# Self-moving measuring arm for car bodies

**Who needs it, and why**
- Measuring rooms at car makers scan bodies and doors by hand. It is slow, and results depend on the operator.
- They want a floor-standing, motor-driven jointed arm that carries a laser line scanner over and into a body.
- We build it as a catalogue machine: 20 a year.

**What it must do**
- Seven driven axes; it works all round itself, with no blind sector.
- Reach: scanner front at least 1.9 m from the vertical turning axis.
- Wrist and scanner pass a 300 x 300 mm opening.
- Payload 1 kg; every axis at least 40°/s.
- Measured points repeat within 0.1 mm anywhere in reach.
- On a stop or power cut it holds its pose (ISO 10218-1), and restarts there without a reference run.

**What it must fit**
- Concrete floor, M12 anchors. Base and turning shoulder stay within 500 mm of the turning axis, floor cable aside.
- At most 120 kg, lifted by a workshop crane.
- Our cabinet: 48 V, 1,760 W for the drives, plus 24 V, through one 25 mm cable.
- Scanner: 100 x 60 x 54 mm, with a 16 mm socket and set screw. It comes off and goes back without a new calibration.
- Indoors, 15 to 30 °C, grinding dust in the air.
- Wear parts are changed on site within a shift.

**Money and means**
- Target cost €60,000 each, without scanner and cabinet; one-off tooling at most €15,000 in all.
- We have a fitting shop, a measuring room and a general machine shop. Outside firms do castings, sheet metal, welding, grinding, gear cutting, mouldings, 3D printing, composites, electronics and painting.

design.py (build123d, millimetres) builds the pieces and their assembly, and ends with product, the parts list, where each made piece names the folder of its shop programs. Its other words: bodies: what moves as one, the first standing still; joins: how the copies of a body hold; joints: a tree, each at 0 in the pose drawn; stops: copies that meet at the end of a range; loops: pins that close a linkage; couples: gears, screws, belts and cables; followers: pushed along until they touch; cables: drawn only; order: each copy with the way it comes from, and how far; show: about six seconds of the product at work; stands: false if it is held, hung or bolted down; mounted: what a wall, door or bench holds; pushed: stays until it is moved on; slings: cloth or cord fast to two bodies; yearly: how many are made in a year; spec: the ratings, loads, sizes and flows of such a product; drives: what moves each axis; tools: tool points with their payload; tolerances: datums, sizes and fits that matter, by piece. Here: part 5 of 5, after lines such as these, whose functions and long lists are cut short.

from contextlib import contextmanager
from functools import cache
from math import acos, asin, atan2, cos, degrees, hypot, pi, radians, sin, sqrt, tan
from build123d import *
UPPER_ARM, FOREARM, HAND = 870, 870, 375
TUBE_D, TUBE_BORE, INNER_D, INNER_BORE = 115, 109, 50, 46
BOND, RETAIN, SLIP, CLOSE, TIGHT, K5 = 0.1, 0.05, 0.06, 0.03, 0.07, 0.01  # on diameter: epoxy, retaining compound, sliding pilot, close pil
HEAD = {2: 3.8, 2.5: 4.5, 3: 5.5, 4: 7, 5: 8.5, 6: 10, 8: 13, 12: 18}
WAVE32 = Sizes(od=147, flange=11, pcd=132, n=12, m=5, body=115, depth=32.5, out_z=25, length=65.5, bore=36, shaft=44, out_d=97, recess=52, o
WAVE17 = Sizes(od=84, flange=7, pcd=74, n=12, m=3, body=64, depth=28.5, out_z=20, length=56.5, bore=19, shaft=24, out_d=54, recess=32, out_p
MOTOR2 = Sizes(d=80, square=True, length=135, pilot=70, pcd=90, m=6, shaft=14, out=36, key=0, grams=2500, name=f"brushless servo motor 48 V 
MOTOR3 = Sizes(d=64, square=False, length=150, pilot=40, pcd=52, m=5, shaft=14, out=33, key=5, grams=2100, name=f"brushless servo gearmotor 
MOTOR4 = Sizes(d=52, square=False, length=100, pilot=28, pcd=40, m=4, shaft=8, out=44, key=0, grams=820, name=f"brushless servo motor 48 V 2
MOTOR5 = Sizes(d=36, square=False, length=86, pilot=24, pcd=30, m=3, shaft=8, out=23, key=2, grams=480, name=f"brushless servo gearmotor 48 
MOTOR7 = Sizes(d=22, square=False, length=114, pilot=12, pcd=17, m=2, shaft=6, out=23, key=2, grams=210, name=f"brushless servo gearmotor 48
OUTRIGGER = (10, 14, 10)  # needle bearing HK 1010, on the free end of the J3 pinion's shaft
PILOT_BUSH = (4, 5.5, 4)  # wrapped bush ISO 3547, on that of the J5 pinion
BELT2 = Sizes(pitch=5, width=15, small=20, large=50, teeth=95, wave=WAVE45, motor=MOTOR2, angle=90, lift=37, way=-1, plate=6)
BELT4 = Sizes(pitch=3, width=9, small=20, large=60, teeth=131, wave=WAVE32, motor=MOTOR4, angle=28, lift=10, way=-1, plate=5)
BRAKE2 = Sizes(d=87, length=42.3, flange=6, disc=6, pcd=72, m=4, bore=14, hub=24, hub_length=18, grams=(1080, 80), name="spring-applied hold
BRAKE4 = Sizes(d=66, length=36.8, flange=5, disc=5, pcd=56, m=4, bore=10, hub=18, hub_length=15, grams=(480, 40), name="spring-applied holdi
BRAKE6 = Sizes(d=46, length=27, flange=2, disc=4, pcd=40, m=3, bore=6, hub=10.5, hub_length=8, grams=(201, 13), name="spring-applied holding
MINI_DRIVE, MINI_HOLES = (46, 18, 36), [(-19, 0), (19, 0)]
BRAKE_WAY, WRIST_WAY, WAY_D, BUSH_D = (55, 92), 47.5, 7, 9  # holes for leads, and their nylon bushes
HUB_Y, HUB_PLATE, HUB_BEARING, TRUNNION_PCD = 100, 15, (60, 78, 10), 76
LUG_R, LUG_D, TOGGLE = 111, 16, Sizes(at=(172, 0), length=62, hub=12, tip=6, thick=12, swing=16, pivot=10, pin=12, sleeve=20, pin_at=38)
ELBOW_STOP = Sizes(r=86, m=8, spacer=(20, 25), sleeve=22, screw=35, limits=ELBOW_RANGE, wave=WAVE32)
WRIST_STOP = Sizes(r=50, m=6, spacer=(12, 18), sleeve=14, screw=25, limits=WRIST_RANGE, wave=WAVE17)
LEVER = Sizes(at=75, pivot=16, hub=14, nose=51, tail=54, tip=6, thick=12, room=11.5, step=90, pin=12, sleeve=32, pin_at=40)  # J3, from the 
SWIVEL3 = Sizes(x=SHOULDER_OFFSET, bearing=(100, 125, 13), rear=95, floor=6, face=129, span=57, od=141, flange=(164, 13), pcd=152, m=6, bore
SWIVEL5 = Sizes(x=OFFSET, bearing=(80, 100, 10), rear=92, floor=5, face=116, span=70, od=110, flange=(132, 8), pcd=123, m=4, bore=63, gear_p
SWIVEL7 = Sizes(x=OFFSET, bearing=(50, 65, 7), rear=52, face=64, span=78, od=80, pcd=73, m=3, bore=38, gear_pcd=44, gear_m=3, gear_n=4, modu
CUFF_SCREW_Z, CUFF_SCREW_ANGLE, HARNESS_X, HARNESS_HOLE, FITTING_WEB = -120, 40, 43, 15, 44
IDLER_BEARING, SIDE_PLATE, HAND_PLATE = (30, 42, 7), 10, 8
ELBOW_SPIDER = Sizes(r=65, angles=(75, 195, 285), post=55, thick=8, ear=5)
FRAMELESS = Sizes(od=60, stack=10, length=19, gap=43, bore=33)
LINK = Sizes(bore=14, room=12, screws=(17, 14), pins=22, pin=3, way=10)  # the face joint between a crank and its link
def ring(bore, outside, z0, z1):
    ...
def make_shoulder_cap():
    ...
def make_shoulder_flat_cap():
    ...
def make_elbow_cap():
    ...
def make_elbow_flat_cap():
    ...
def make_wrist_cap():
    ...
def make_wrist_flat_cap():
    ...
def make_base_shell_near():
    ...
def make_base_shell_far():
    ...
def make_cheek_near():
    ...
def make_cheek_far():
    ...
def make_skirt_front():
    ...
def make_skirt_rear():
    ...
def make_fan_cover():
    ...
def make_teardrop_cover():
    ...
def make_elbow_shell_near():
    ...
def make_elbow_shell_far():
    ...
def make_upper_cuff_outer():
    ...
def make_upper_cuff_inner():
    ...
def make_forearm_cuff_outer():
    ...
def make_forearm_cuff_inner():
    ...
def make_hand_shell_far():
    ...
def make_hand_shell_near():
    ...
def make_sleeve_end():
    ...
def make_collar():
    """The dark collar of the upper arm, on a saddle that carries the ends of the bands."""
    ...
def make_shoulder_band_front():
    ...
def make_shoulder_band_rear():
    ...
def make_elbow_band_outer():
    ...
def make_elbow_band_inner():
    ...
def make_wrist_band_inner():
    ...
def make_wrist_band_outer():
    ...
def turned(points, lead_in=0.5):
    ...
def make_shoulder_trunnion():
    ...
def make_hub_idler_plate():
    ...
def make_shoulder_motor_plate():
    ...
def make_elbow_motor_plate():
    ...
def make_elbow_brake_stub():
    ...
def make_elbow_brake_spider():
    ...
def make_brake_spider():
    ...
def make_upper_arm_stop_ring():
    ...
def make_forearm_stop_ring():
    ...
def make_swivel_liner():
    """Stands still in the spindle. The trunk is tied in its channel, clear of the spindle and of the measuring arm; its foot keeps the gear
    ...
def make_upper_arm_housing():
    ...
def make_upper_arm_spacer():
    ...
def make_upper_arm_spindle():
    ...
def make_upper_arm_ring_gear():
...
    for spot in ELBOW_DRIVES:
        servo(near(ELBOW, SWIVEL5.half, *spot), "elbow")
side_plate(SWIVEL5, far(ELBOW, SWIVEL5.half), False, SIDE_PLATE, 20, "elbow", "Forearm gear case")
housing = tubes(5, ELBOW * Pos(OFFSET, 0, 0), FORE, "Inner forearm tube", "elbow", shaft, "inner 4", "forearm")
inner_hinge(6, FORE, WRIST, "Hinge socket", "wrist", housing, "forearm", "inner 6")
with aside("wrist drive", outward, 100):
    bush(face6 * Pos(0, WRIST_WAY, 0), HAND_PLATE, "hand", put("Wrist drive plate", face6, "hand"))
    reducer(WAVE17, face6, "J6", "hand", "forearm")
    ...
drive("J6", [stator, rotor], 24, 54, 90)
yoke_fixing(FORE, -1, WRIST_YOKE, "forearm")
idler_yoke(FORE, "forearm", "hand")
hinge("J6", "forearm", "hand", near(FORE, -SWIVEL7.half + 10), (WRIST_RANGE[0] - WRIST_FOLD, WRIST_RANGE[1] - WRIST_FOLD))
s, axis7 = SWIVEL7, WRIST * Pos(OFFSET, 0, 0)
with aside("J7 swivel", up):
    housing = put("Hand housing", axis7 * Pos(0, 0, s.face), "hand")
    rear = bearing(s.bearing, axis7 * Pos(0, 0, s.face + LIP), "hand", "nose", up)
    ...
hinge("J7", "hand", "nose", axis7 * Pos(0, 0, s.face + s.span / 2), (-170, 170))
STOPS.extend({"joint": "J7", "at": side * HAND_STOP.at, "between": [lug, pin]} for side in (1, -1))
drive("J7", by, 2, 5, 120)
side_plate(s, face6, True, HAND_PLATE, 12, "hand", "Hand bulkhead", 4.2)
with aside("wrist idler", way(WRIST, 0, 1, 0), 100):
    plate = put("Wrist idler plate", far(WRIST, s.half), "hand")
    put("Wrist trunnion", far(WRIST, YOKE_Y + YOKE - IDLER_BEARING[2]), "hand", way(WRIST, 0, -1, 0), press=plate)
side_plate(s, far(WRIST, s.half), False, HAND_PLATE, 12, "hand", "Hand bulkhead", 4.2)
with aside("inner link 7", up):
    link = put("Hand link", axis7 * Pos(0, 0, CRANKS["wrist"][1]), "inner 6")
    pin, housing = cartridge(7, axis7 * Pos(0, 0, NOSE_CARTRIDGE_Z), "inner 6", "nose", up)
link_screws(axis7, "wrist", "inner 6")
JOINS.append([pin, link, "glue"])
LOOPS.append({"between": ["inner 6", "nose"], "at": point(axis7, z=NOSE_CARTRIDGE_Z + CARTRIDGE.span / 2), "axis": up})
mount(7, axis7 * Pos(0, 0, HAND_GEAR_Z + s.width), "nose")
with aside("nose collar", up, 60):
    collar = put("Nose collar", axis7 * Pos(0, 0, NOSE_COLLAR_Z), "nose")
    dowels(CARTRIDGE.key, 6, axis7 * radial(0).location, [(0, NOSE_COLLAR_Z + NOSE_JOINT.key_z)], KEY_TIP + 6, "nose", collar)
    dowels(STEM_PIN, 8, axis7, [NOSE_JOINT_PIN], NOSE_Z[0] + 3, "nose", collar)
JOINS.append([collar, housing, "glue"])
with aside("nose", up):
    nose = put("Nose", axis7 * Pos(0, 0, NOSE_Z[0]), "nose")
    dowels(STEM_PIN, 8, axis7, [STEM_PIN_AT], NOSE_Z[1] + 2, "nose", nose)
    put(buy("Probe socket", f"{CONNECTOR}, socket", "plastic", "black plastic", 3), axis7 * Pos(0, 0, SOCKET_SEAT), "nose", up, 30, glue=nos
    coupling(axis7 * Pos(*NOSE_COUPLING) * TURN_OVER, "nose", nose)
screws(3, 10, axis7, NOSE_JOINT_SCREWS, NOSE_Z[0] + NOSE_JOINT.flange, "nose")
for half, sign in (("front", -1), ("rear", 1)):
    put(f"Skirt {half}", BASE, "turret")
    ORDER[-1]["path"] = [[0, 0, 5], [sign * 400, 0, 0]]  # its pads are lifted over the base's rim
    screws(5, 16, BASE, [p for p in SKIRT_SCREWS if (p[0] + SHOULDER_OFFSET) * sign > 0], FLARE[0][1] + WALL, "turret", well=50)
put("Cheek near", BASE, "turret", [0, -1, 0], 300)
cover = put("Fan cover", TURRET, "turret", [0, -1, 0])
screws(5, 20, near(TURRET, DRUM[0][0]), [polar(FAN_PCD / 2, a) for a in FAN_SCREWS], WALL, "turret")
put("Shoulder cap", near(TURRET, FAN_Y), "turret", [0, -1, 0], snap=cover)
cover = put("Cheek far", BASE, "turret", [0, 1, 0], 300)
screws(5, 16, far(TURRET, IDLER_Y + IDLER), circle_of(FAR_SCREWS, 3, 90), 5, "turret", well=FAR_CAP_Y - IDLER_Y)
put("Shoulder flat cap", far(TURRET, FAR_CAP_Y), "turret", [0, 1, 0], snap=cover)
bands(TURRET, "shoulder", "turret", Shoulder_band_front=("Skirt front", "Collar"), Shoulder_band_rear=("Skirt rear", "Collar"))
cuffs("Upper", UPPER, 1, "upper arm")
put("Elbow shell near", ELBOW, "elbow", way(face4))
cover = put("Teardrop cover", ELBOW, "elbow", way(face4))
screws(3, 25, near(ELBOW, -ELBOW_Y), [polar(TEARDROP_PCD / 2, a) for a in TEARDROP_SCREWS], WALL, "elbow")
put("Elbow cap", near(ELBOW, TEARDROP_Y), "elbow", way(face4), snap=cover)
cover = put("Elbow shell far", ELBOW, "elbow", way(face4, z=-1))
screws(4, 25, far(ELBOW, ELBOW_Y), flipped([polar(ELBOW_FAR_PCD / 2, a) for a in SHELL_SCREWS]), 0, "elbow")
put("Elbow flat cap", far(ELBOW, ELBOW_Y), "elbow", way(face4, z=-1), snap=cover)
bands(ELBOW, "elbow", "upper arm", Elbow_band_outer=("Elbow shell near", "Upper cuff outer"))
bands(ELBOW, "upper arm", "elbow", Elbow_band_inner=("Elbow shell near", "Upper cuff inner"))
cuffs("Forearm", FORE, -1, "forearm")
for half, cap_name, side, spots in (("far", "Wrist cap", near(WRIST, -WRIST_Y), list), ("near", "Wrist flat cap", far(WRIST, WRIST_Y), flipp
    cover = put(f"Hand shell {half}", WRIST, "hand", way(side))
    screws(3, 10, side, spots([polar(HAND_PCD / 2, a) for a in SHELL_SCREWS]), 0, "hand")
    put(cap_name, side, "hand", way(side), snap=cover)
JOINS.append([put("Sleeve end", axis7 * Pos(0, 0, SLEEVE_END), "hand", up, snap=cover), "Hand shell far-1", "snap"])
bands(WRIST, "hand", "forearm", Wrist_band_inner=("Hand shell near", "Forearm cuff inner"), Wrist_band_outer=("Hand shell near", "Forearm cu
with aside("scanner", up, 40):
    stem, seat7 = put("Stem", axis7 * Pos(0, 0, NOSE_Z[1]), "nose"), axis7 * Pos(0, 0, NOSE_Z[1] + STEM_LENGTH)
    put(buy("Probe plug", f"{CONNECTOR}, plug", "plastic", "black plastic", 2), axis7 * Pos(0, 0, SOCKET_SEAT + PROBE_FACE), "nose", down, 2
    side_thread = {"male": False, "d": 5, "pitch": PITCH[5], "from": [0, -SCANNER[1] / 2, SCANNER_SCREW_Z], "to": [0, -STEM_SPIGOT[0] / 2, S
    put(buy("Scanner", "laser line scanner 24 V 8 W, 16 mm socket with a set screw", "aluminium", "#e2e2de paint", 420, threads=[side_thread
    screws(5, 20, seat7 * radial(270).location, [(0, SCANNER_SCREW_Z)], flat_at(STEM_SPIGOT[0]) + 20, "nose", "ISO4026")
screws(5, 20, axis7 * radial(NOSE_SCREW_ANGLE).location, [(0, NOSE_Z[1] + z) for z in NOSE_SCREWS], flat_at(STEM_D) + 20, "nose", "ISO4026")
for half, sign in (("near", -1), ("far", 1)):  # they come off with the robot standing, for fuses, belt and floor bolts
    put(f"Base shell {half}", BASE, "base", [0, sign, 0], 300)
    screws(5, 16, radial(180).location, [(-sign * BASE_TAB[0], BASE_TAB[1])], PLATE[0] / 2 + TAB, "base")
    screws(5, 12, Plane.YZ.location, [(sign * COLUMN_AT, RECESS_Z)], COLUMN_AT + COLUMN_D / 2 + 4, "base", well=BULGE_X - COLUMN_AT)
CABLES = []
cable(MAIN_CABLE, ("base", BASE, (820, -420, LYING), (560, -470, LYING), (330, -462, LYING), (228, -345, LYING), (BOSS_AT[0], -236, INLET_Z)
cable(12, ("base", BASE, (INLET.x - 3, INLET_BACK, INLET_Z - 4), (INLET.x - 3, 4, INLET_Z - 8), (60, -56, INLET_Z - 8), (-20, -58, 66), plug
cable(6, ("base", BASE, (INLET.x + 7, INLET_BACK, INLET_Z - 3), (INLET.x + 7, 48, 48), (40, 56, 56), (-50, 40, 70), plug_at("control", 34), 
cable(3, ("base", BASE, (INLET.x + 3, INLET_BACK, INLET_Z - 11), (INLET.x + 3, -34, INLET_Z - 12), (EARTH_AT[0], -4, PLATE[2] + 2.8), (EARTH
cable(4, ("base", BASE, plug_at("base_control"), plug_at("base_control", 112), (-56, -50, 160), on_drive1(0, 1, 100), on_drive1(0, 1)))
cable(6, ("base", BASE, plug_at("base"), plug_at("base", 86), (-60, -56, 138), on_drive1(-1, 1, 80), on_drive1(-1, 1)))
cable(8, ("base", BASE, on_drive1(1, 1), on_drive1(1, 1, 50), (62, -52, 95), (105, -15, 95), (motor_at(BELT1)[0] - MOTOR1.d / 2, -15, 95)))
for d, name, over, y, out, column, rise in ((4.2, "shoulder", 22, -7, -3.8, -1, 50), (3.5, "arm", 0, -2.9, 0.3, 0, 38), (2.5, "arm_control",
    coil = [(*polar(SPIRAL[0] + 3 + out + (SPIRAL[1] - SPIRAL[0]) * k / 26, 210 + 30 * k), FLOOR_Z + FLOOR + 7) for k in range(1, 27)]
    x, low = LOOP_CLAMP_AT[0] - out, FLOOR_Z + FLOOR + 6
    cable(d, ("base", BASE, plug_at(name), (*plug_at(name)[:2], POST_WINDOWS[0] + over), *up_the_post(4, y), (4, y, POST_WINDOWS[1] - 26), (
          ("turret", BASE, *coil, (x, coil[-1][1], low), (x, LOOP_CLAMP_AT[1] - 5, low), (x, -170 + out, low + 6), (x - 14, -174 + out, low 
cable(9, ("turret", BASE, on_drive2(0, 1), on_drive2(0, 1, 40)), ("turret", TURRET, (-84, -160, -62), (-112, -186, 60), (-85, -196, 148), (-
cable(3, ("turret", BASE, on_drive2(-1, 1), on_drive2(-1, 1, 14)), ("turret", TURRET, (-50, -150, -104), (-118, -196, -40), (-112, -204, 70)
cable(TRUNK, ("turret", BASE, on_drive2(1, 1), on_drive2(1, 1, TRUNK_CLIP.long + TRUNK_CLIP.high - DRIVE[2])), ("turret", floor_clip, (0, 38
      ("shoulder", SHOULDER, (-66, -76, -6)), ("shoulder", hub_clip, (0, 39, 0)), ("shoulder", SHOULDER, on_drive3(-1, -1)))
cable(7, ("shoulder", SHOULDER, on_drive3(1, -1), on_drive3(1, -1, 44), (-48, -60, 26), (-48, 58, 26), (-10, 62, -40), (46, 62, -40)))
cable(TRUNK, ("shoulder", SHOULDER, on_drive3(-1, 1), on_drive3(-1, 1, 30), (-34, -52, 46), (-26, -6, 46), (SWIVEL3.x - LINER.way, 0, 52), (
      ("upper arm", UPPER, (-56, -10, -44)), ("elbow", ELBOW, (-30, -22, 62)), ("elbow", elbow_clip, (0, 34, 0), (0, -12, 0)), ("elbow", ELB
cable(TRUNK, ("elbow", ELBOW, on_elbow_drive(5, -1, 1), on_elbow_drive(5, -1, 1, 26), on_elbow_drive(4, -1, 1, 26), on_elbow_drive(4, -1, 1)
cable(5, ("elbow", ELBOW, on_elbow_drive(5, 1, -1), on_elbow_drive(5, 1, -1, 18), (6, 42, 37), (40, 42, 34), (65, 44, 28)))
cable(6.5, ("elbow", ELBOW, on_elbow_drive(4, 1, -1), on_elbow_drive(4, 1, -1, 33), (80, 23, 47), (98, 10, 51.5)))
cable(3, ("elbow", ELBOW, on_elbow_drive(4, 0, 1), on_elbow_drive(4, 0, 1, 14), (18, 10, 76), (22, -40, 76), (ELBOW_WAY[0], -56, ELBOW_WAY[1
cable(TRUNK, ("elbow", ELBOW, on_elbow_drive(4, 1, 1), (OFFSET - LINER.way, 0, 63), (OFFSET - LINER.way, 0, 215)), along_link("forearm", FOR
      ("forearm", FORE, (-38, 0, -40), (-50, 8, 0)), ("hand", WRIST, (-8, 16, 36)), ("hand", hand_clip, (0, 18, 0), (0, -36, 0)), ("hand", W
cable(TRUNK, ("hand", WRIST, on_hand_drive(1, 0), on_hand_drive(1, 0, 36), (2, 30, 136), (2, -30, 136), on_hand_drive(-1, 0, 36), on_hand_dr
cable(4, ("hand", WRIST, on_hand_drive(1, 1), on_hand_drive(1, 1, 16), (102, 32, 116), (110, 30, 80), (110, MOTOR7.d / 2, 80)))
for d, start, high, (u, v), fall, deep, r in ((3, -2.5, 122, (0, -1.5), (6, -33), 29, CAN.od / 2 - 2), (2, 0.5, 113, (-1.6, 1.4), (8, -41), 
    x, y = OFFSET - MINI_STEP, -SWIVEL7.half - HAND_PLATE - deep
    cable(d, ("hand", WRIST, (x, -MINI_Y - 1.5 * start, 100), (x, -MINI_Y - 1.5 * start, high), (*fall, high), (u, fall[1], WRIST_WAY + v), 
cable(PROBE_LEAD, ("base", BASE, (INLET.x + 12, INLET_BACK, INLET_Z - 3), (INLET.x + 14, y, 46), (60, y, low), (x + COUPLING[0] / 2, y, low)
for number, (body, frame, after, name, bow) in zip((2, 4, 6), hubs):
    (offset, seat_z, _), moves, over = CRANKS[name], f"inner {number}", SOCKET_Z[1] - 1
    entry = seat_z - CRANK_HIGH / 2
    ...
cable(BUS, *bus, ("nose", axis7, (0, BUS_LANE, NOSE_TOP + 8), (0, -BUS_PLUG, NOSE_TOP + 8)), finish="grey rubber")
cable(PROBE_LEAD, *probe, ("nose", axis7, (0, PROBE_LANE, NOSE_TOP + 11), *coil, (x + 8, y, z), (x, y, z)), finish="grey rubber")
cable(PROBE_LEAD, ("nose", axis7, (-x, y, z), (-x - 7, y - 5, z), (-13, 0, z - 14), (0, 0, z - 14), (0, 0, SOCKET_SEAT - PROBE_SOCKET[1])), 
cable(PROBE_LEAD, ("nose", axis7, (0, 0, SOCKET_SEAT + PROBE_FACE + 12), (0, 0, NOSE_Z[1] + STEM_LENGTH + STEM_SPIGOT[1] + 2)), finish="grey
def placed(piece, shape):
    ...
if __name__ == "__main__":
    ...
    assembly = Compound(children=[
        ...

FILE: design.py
        *placed("Stop sleeve 32", stop_sleeve(LEVER.pin, LEVER.sleeve, LEVER.thick)),  # Stop sleeve 32
        *placed("J3 motor", motor_case(MOTOR3)),  # J3 motor
        *placed("J3 motor shaft", motor_shaft(MOTOR3)),  # J3 motor shaft
        *placed("Upper arm pinion", make_upper_arm_pinion()),  # Upper arm pinion
        *placed("Upper arm housing", make_upper_arm_housing()),  # Upper arm housing
        *placed("Needle bearing", turned(ring(*OUTRIGGER[:2], 0, OUTRIGGER[2]), 0.3)),  # Needle bearing
        *placed("Bearing 100x125 outer ring", bearing_ring(SWIVEL3.bearing, True)),  # Bearing 100x125 outer ring
        *placed("Bearing 100x125 inner ring", bearing_ring(SWIVEL3.bearing, False)),  # Bearing 100x125 inner ring
        *placed("Upper arm spacer", make_upper_arm_spacer()),  # Upper arm spacer
        *placed("Upper arm spindle", make_upper_arm_spindle()),  # Upper arm spindle
        *placed("Upper arm ring gear", make_upper_arm_ring_gear()),  # Upper arm ring gear
        *placed("Upper arm stop ring", make_upper_arm_stop_ring()),  # Upper arm stop ring
        *placed("Swivel liner", make_swivel_liner()),  # Swivel liner
        *placed("Dowel 10x30", dowel(10, 30)),  # Dowel 10x30
        *placed("Spacer 17", turned(ring(6.4, 12, 0, 17), 0)),  # Spacer 17
        *placed("J2 motor", motor_case(MOTOR2)),  # J2 motor
        *placed("J2 motor shaft", motor_shaft(MOTOR2)),  # J2 motor shaft
        *placed("Pulley 5M 20", pulley(BELT2, False)),  # Pulley 5M 20
        *placed("Shoulder motor plate", make_shoulder_motor_plate()),  # Shoulder motor plate
        *placed("J2 belt", belt(BELT2)),  # J2 belt
        *placed("Hub idler plate", make_hub_idler_plate()),  # Hub idler plate
        *placed("Bearing 60x78 outer ring", bearing_ring(HUB_BEARING, True)),  # Bearing 60x78 outer ring
        *placed("Bearing 60x78 inner ring", bearing_ring(HUB_BEARING, False)),  # Bearing 60x78 inner ring
        *placed("Shoulder trunnion", make_shoulder_trunnion()),  # Shoulder trunnion
        *placed("Collar", make_collar()),  # Collar
        *placed("Outer tube", turned(ring(TUBE_BORE, TUBE_D, 0, OUTER_LENGTH), 0)),  # Outer tube
        *placed("Tube fitting", make_tube_fitting()),  # Tube fitting
        *placed("Trunk bush", flared_bush(HARNESS_HOLE, 9, FITTING_WEB, 0)),  # Trunk bush
        *placed("Neck", make_neck()),  # Neck
        *placed("Neck plug", make_neck_plug()),  # Neck plug
        *placed("Inner upper tube", turned(ring(INNER_BORE, INNER_D, 0, INNER_LENGTH["Inner upper tube"]), 0)),  # Inner upper tube
        *placed("Tube plug", make_tube_plug()),  # Tube plug
        *placed("Mount ring", make_mount_ring()),  # Mount ring
        *placed("Mount flange", make_mount_flange()),  # Mount flange
        *placed("Mount pad", mount_pad()),  # Mount pad
        *placed("Hinge socket", make_hinge_socket()),  # Hinge socket
        *placed("Elbow crank", make_elbow_crank()),  # Elbow crank
        *placed("Elbow drive plate", make_elbow_drive_plate()),  # Elbow drive plate
        *placed("Cable bush 10", turned(ring(WAY_D, BUSH_D - BOND, 0, 10), 0)),  # Cable bush 10
        *placed("Reducer 32 housing", wave_housing(WAVE32)),  # Reducer 32 housing
        *placed("Reducer 32 output", wave_output(WAVE32)),  # Reducer 32 output
        *placed("Reducer 32 input", wave_input(WAVE32)),  # Reducer 32 input
        *placed("Elbow yoke", make_elbow_yoke()),  # Elbow yoke
        *placed("Stop spacer 20", turned(ring(ELBOW_STOP.m + 0.4, ELBOW_STOP.spacer[0], 0, ELBOW_STOP.spacer[1]), 0)),  # Stop spacer 20
        *placed("Stop sleeve 22", stop_sleeve(HEAD[ELBOW_STOP.m], ELBOW_STOP.sleeve, ELBOW_STOP.m)),  # Stop sleeve 22
        *placed("Pulley 3M 60", pulley(BELT4, True)),  # Pulley 3M 60
        *placed("Elbow brake stub", make_elbow_brake_stub()),  # Elbow brake stub
        *placed("J4 motor", motor_case(MOTOR4)),  # J4 motor
        *placed("J4 motor shaft", motor_shaft(MOTOR4)),  # J4 motor shaft
        *placed("Pulley 3M 20", pulley(BELT4, False)),  # Pulley 3M 20
        *placed("Elbow motor plate", make_elbow_motor_plate()),  # Elbow motor plate
        *placed("J4 belt", belt(BELT4)),  # J4 belt
        *placed("Stand-off M4", hexagon(7, ELBOW_SPIDER.post, 4, 8)),  # Stand-off M4
        *placed("Elbow brake spider", make_elbow_brake_spider()),  # Elbow brake spider
        *placed("J4 brake", brake_body(BRAKE4)),  # J4 brake
        *placed("J4 brake disc", brake_disc(BRAKE4)),  # J4 brake disc
        *placed("Dowel 8x20", dowel(8, 20)),  # Dowel 8x20
        *placed("Idler yoke", make_idler_yoke()),  # Idler yoke
        *placed("Bearing 30x42 outer ring", bearing_ring(IDLER_BEARING, True)),  # Bearing 30x42 outer ring
        *placed("Bearing 30x42 inner ring", bearing_ring(IDLER_BEARING, False)),  # Bearing 30x42 inner ring
        *placed("Forearm gear case", make_forearm_gear_case()),  # Forearm gear case
        *placed("Dowel 5x24", dowel(5, 24)),  # Dowel 5x24
        *placed("J5 motor", motor_case(MOTOR5)),  # J5 motor
        *placed("J5 motor shaft", motor_shaft(MOTOR5)),  # J5 motor shaft
        *placed("Forearm pinion", make_forearm_pinion()),  # Forearm pinion
        *placed("Forearm housing", make_forearm_housing()),  # Forearm housing
        *placed("Pilot bush", turned(ring(*PILOT_BUSH[:2], 0, PILOT_BUSH[2]), 0)),  # Pilot bush
        *placed("Bearing 80x100 outer ring", bearing_ring(SWIVEL5.bearing, True)),  # Bearing 80x100 outer ring
        *placed("Bearing 80x100 inner ring", bearing_ring(SWIVEL5.bearing, False)),  # Bearing 80x100 inner ring
        *placed("Forearm spacer", make_forearm_spacer()),  # Forearm spacer
        *placed("Forearm spindle", make_forearm_spindle()),  # Forearm spindle
        *placed("Forearm ring gear", make_forearm_ring_gear()),  # Forearm ring gear
        *placed("Forearm stop ring", make_forearm_stop_ring()),  # Forearm stop ring
        *placed("Elbow idler plate", make_elbow_idler_plate()),  # Elbow idler plate
        *placed("Elbow trunnion", make_elbow_trunnion()),  # Elbow trunnion
        *placed("Inner forearm tube", turned(ring(INNER_BORE, INNER_D, 0, INNER_LENGTH["Inner forearm tube"]), 0)),  # Inner forearm tube
        *placed("Wrist crank", make_wrist_crank()),  # Wrist crank
        *placed("Wrist drive plate", make_wrist_drive_plate()),  # Wrist drive plate
        *placed("Cable bush 8", turned(ring(WAY_D, BUSH_D - BOND, 0, 8), 0)),  # Cable bush 8
        *placed("Reducer 17 housing", wave_housing(WAVE17)),  # Reducer 17 housing
        *placed("Reducer 17 output", wave_output(WAVE17)),  # Reducer 17 output
        *placed("Reducer 17 input", wave_input(WAVE17)),  # Reducer 17 input
        *placed("Wrist yoke", make_wrist_yoke()),  # Wrist yoke
        *placed("Stop spacer 12", turned(ring(WRIST_STOP.m + 0.4, WRIST_STOP.spacer[0], 0, WRIST_STOP.spacer[1]), 0)),  # Stop spacer 12
        *placed("Stop sleeve 14", stop_sleeve(HEAD[WRIST_STOP.m], WRIST_STOP.sleeve, WRIST_STOP.m)),  # Stop sleeve 14
        *placed("Wrist rotor hub", make_wrist_rotor_hub()),  # Wrist rotor hub
        *placed("J6 rotor", turned(ring(FRAMELESS.bore, FRAMELESS.gap - 1.2, 0, FRAMELESS.stack + 1), 0)),  # J6 rotor
        *placed("Wrist motor housing", make_wrist_motor_housing()),  # Wrist motor housing
        *placed("J6 stator", frameless_stator()),  # J6 stator
        *placed("J6 brake", brake_body(BRAKE6)),  # J6 brake
        *placed("J6 brake disc", brake_disc(BRAKE6)),  # J6 brake disc
        *placed("Encoder magnet", turned(ring(0, 6, 0, 3), 0)),  # Encoder magnet
        *placed("J6 encoder", turned([(11, 0), (28, 0), (28, 7), (0, 7), (0, 2), (11, 2)])),  # J6 encoder
        *placed("Dowel 8x16", dowel(8, 16)),  # Dowel 8x16
        *placed("Hand housing", make_hand_housing()),  # Hand housing
        *placed("Bearing 50x65 outer ring", bearing_ring(SWIVEL7.bearing, True)),  # Bearing 50x65 outer ring
        *placed("Bearing 50x65 inner ring", bearing_ring(SWIVEL7.bearing, False)),  # Bearing 50x65 inner ring
        *placed("Hand spacer", make_hand_spacer()),  # Hand spacer
        *placed("Hand spindle", make_hand_spindle()),  # Hand spindle
        *placed("Hand bulkhead", make_hand_bulkhead()),  # Hand bulkhead
        *placed("Small servo drive", servo_drive(MINI_DRIVE, MINI_HOLES)),  # Small servo drive
        *placed("Hand motor plate", make_hand_motor_plate()),  # Hand motor plate
        *placed("J7 motor", motor_case(MOTOR7)),  # J7 motor
        *placed("J7 motor shaft", motor_shaft(MOTOR7)),  # J7 motor shaft
        *placed("Hand pinion", make_hand_pinion()),  # Hand pinion
        *placed("Hand ring gear", make_hand_ring_gear()),  # Hand ring gear
        *placed("Dowel 5x14", dowel(5, 14)),  # Dowel 5x14
        *placed("Dowel 4x10", dowel(4, 10)),  # Dowel 4x10
        *placed("Wrist idler plate", make_wrist_idler_plate()),  # Wrist idler plate
        *placed("Wrist trunnion", make_wrist_trunnion()),  # Wrist trunnion
        *placed("Hand link", make_hand_link()),  # Hand link
        *placed("Nose collar", make_nose_collar()),  # Nose collar
        *placed("Nose", make_nose()),  # Nose
        *placed("Dowel 3x8", dowel(3, 8)),  # Dowel 3x8
        *placed("Diamond pin", diamond_pin(LINK.pin, 8)),  # Diamond pin
        *placed("Probe socket", probe_socket()),  # Probe socket
        *placed("Skirt front", make_skirt_front()),  # Skirt front
        *placed("Skirt rear", make_skirt_rear()),  # Skirt rear
        *placed("Cheek near", make_cheek_near()),  # Cheek near
        *placed("Fan cover", make_fan_cover()),  # Fan cover
        *placed("Stand-off M5", hexagon(8, SPIDER_POST, 5, 10)),  # Stand-off M5
        *placed("Brake spider", make_brake_spider()),  # Brake spider
        *placed("J2 brake", brake_body(BRAKE2)),  # J2 brake
        *placed("J2 brake disc", brake_disc(BRAKE2)),  # J2 brake disc
        *placed("Shoulder cap", make_shoulder_cap()),  # Shoulder cap
        *placed("Cheek far", make_cheek_far()),  # Cheek far
        *placed("Shoulder flat cap", make_shoulder_flat_cap()),  # Shoulder flat cap
        *placed("Shoulder band front", make_shoulder_band_front()),  # Shoulder band front
        *placed("Shoulder band rear", make_shoulder_band_rear()),  # Shoulder band rear
        *placed("Upper cuff outer", make_upper_cuff_outer()),  # Upper cuff outer
        *placed("Upper cuff inner", make_upper_cuff_inner()),  # Upper cuff inner
        *placed("Elbow shell near", make_elbow_shell_near()),  # Elbow shell near
        *placed("Teardrop cover", make_teardrop_cover()),  # Teardrop cover
        *placed("Elbow cap", make_elbow_cap()),  # Elbow cap
        *placed("Elbow shell far", make_elbow_shell_far()),  # Elbow shell far
        *placed("Elbow flat cap", make_elbow_flat_cap()),  # Elbow flat cap
        *placed("Elbow band outer", make_elbow_band_outer()),  # Elbow band outer
        *placed("Elbow band inner", make_elbow_band_inner()),  # Elbow band inner
        *placed("Forearm cuff outer", make_forearm_cuff_outer()),  # Forearm cuff outer
        *placed("Forearm cuff inner", make_forearm_cuff_inner()),  # Forearm cuff inner
        *placed("Hand shell far", make_hand_shell_far()),  # Hand shell far
        *placed("Wrist cap", make_wrist_cap()),  # Wrist cap
        *placed("Hand shell near", make_hand_shell_near()),  # Hand shell near
        *placed("Wrist flat cap", make_wrist_flat_cap()),  # Wrist flat cap
        *placed("Sleeve end", make_sleeve_end()),  # Sleeve end
        *placed("Wrist band inner", make_wrist_band_inner()),  # Wrist band inner
        *placed("Wrist band outer", make_wrist_band_outer()),  # Wrist band outer
        *placed("Stem", make_stem()),  # Stem
        *placed("Probe plug", turned(ring(0, STEM_BORE - BOND, 0, 12))),  # Probe plug
        *placed("Scanner", scanner()),  # Scanner
        *placed("Base shell near", make_base_shell_near()),  # Base shell near
        *placed("Base shell far", make_base_shell_far()),  # Base shell far
        *placed("Screw M12x30", screw("ISO4762", 12, 30)),  # Screw M12x30
        *placed("Screw M8x30", screw("ISO4762", 8, 30)),  # Screw M8x30
        *placed("Screw M5x10", screw("ISO4762", 5, 10)),  # Screw M5x10
        *placed("Screw M3x6", screw("ISO4762", 3, 6)),  # Screw M3x6
        *placed("Screw M3x8", screw("ISO4762", 3, 8)),  # Screw M3x8
        *placed("Screw M6x30", screw("ISO4762", 6, 30)),  # Screw M6x30
        *placed("Screw M4x25", screw("ISO4762", 4, 25)),  # Screw M4x25
        *placed("Set screw M4x6", screw("ISO4026", 4, 6)),  # Set screw M4x6
        *placed("Screw M5x16", screw("ISO4762", 5, 16)),  # Screw M5x16
        *placed("Screw M6x80", screw("ISO4762", 6, 80)),  # Screw M6x80
        *placed("Screw M12x40", screw("ISO4762", 12, 40)),  # Screw M12x40
        *placed("Screw M3x20", screw("ISO4762", 3, 20)),  # Screw M3x20
        *placed("Screw M5x30", screw("ISO4762", 5, 30)),  # Screw M5x30
        *placed("Screw M8x35", screw("ISO4762", 8, 35)),  # Screw M8x35
        *placed("Screw M8x100", screw("ISO4762", 8, 100)),  # Screw M8x100
        *placed("Screw M4x30", screw("ISO4762", 4, 30)),  # Screw M4x30
        *placed("Screw M8x20", screw("ISO4762", 8, 20)),  # Screw M8x20
        *placed("Screw M5x35", screw("ISO4762", 5, 35)),  # Screw M5x35
        *placed("Screw M6x25", screw("ISO4762", 6, 25)),  # Screw M6x25
        *placed("Screw M6x16", screw("ISO4762", 6, 16)),  # Screw M6x16
        *placed("Screw M6x35", screw("ISO4762", 6, 35)),  # Screw M6x35
        *placed("Screw M6x20", screw("ISO4762", 6, 20)),  # Screw M6x20
        *placed("Screw M4x10", screw("ISO4762", 4, 10)),  # Screw M4x10
        *placed("Screw M5x20", screw("ISO4762", 5, 20)),  # Screw M5x20
        *placed("Screw M5x12", screw("ISO4762", 5, 12)),  # Screw M5x12
        *placed("Screw M4x12", screw("ISO4762", 4, 12)),  # Screw M4x12
        *placed("Screw M4x16", screw("ISO4762", 4, 16)),  # Screw M4x16
        *placed("Button screw M6x20", screw("ISO7380", 6, 20)),  # Button screw M6x20
        *placed("Screw M3x10", screw("ISO4762", 3, 10)),  # Screw M3x10
        *placed("Screw M4x14", screw("ISO4762", 4, 14)),  # Screw M4x14
        *placed("Screw M3x14", screw("ISO4762", 3, 14)),  # Screw M3x14
        *placed("Screw M3x30", screw("ISO4762", 3, 30)),  # Screw M3x30
        *placed("Button screw M6x16", screw("ISO7380", 6, 16)),  # Button screw M6x16
        *placed("Screw M2x10", screw("ISO4762", 2, 10)),  # Screw M2x10
        *placed("Screw M4x45", screw("ISO4762", 4, 45)),  # Screw M4x45
        *placed("Screw M4x50", screw("ISO4762", 4, 50)),  # Screw M4x50
        *placed("Screw M3x35", screw("ISO4762", 3, 35)),  # Screw M3x35
        *placed("Screw M2.5x8", screw("ISO4762", 2.5, 8)),  # Screw M2.5x8
        *placed("Button screw M8x12", screw("ISO7380", 8, 12)),  # Button screw M8x12
        *placed("Countersunk screw M4x12", screw("ISO10642", 4, 12)),  # Countersunk screw M4x12
        *placed("Screw M3x25", screw("ISO4762", 3, 25)),  # Screw M3x25
        *placed("Set screw M5x20", screw("ISO4026", 5, 20)),  # Set screw M5x20
    ])

PRINTED = {name: ORANGE for name in PLACES if any(word in name for word in ("shell", "Cheek", "Skirt", "cuff"))} | {name: GREY for name in PLACES if name.endswith((" cap", " cover")) or name == "Sleeve end"} | {"Collar": "#3c3e42 paint", "Harness tray": "white plastic", "Swivel liner": "white plastic", "Swivel cover": "white plastic", "Hinge cover": "white plastic"}
GEARS = {name: "alloy steel 42CrMo4" if name.startswith("Hand") else "case-hardening steel 16MnCr5" for name in PLACES if name.endswith(("ring gear", "pinion"))}
STEELS = GEARS | {name: "stainless steel 303" for name in PLACES if name.endswith(("trunnion", "inner spacer", "outer spacer")) or name in ("Hinge shaft", "Swivel shaft", "Brake stub", "Elbow brake stub", "Wrist rotor hub")} | {"Post": "stainless steel 304"}
LINK_STEEL = ("Neck", "Shoulder crank", "Elbow crank")  # three times as stiff as aluminium, where the long links have least room
STOP_PLATES = {name: "wear steel 450 HB" for name in PLACES if name.endswith(("stop ring", "toggle", "Stop lever"))}


def made(name):
    material, finish = "aluminium 6061-T6", GREY if name in ("Nose", "Stem", "Base plate") else "aluminium"
    if name in PRINTED:
        material, finish = "PA12", PRINTED[name]
    elif name in STEELS:
        material, finish = STEELS[name], "blackened steel" if name in GEARS else "bright steel"
    elif name in LINK_STEEL:
        material, finish = "steel C45", "blackened steel"
    elif name in STOP_PLATES:
        material, finish = STOP_PLATES[name], "blackened steel"
    elif name.endswith(" board"):
        material, finish = "FR4", "green plastic"
    return {"folder": name.lower().replace(" ", "_"), "material": material, "finish": finish}


SWEEP = [(50, -22, 5, -22, 30, 30, 120), (-50, -22, 25, -22, -70, 0, -120), (-20, 14, -30, 24, 110, 38, -45), (0,) * 7]

# Dowelled pairs: screwed together and lined up first, then the reamer goes through both before the dowels go in
REAMED_TOGETHER = {"Base plate": ["Post foot"], "Turret floor": ["Drive upright", "Idler upright"], "Upper arm gear case": ["Hub drive plate", "Hub idler plate"],
                   "Forearm gear case": ["Elbow drive plate", "Elbow idler plate"], "Hand bulkhead": ["Wrist drive plate", "Wrist idler plate"], "Tube fitting": ["Elbow yoke", "Wrist yoke", "Idler yoke"]}

product = {
    "name": "Seven-axis robot measuring arm",
    "yearly": 20,
    "pieces": {name: BOUGHT.get(name) or made(name) for name in PLACES},
    "bodies": BODIES,
    "joins": JOINS,
    "joints": sorted(JOINTS, key=lambda joint: (len(joint["name"]), joint["name"])),
    "stops": STOPS,
    "loops": LOOPS,
    "followers": [{"joint": "toggle", "between": ["Stop toggle-1", f"Dowel {LUG_D}x50-1"], "pushed": True}],
    "couples": COUPLES,
    "slings": SLINGS,
    "drives": DRIVES,
    "tools": [{"on": "Stem-1", "at": point(axis7, z=HAND - 40), "payload_kg": 1}],
    "cables": CABLES,
    "order": ORDER,
    "show": [{"move": {f"J{k}": angle for k, angle in enumerate(pose, 1)}, "seconds": 1.8} for pose in SWEEP],
    "tolerances": {"together": [[piece, mate] for piece, mates in REAMED_TOGETHER.items() for mate in mates]},
    "stands": False,
    "mounted": ["Base plate-1"],
    "spec": {"grams": 94000, "volts": 48, "watts": 1760},
}
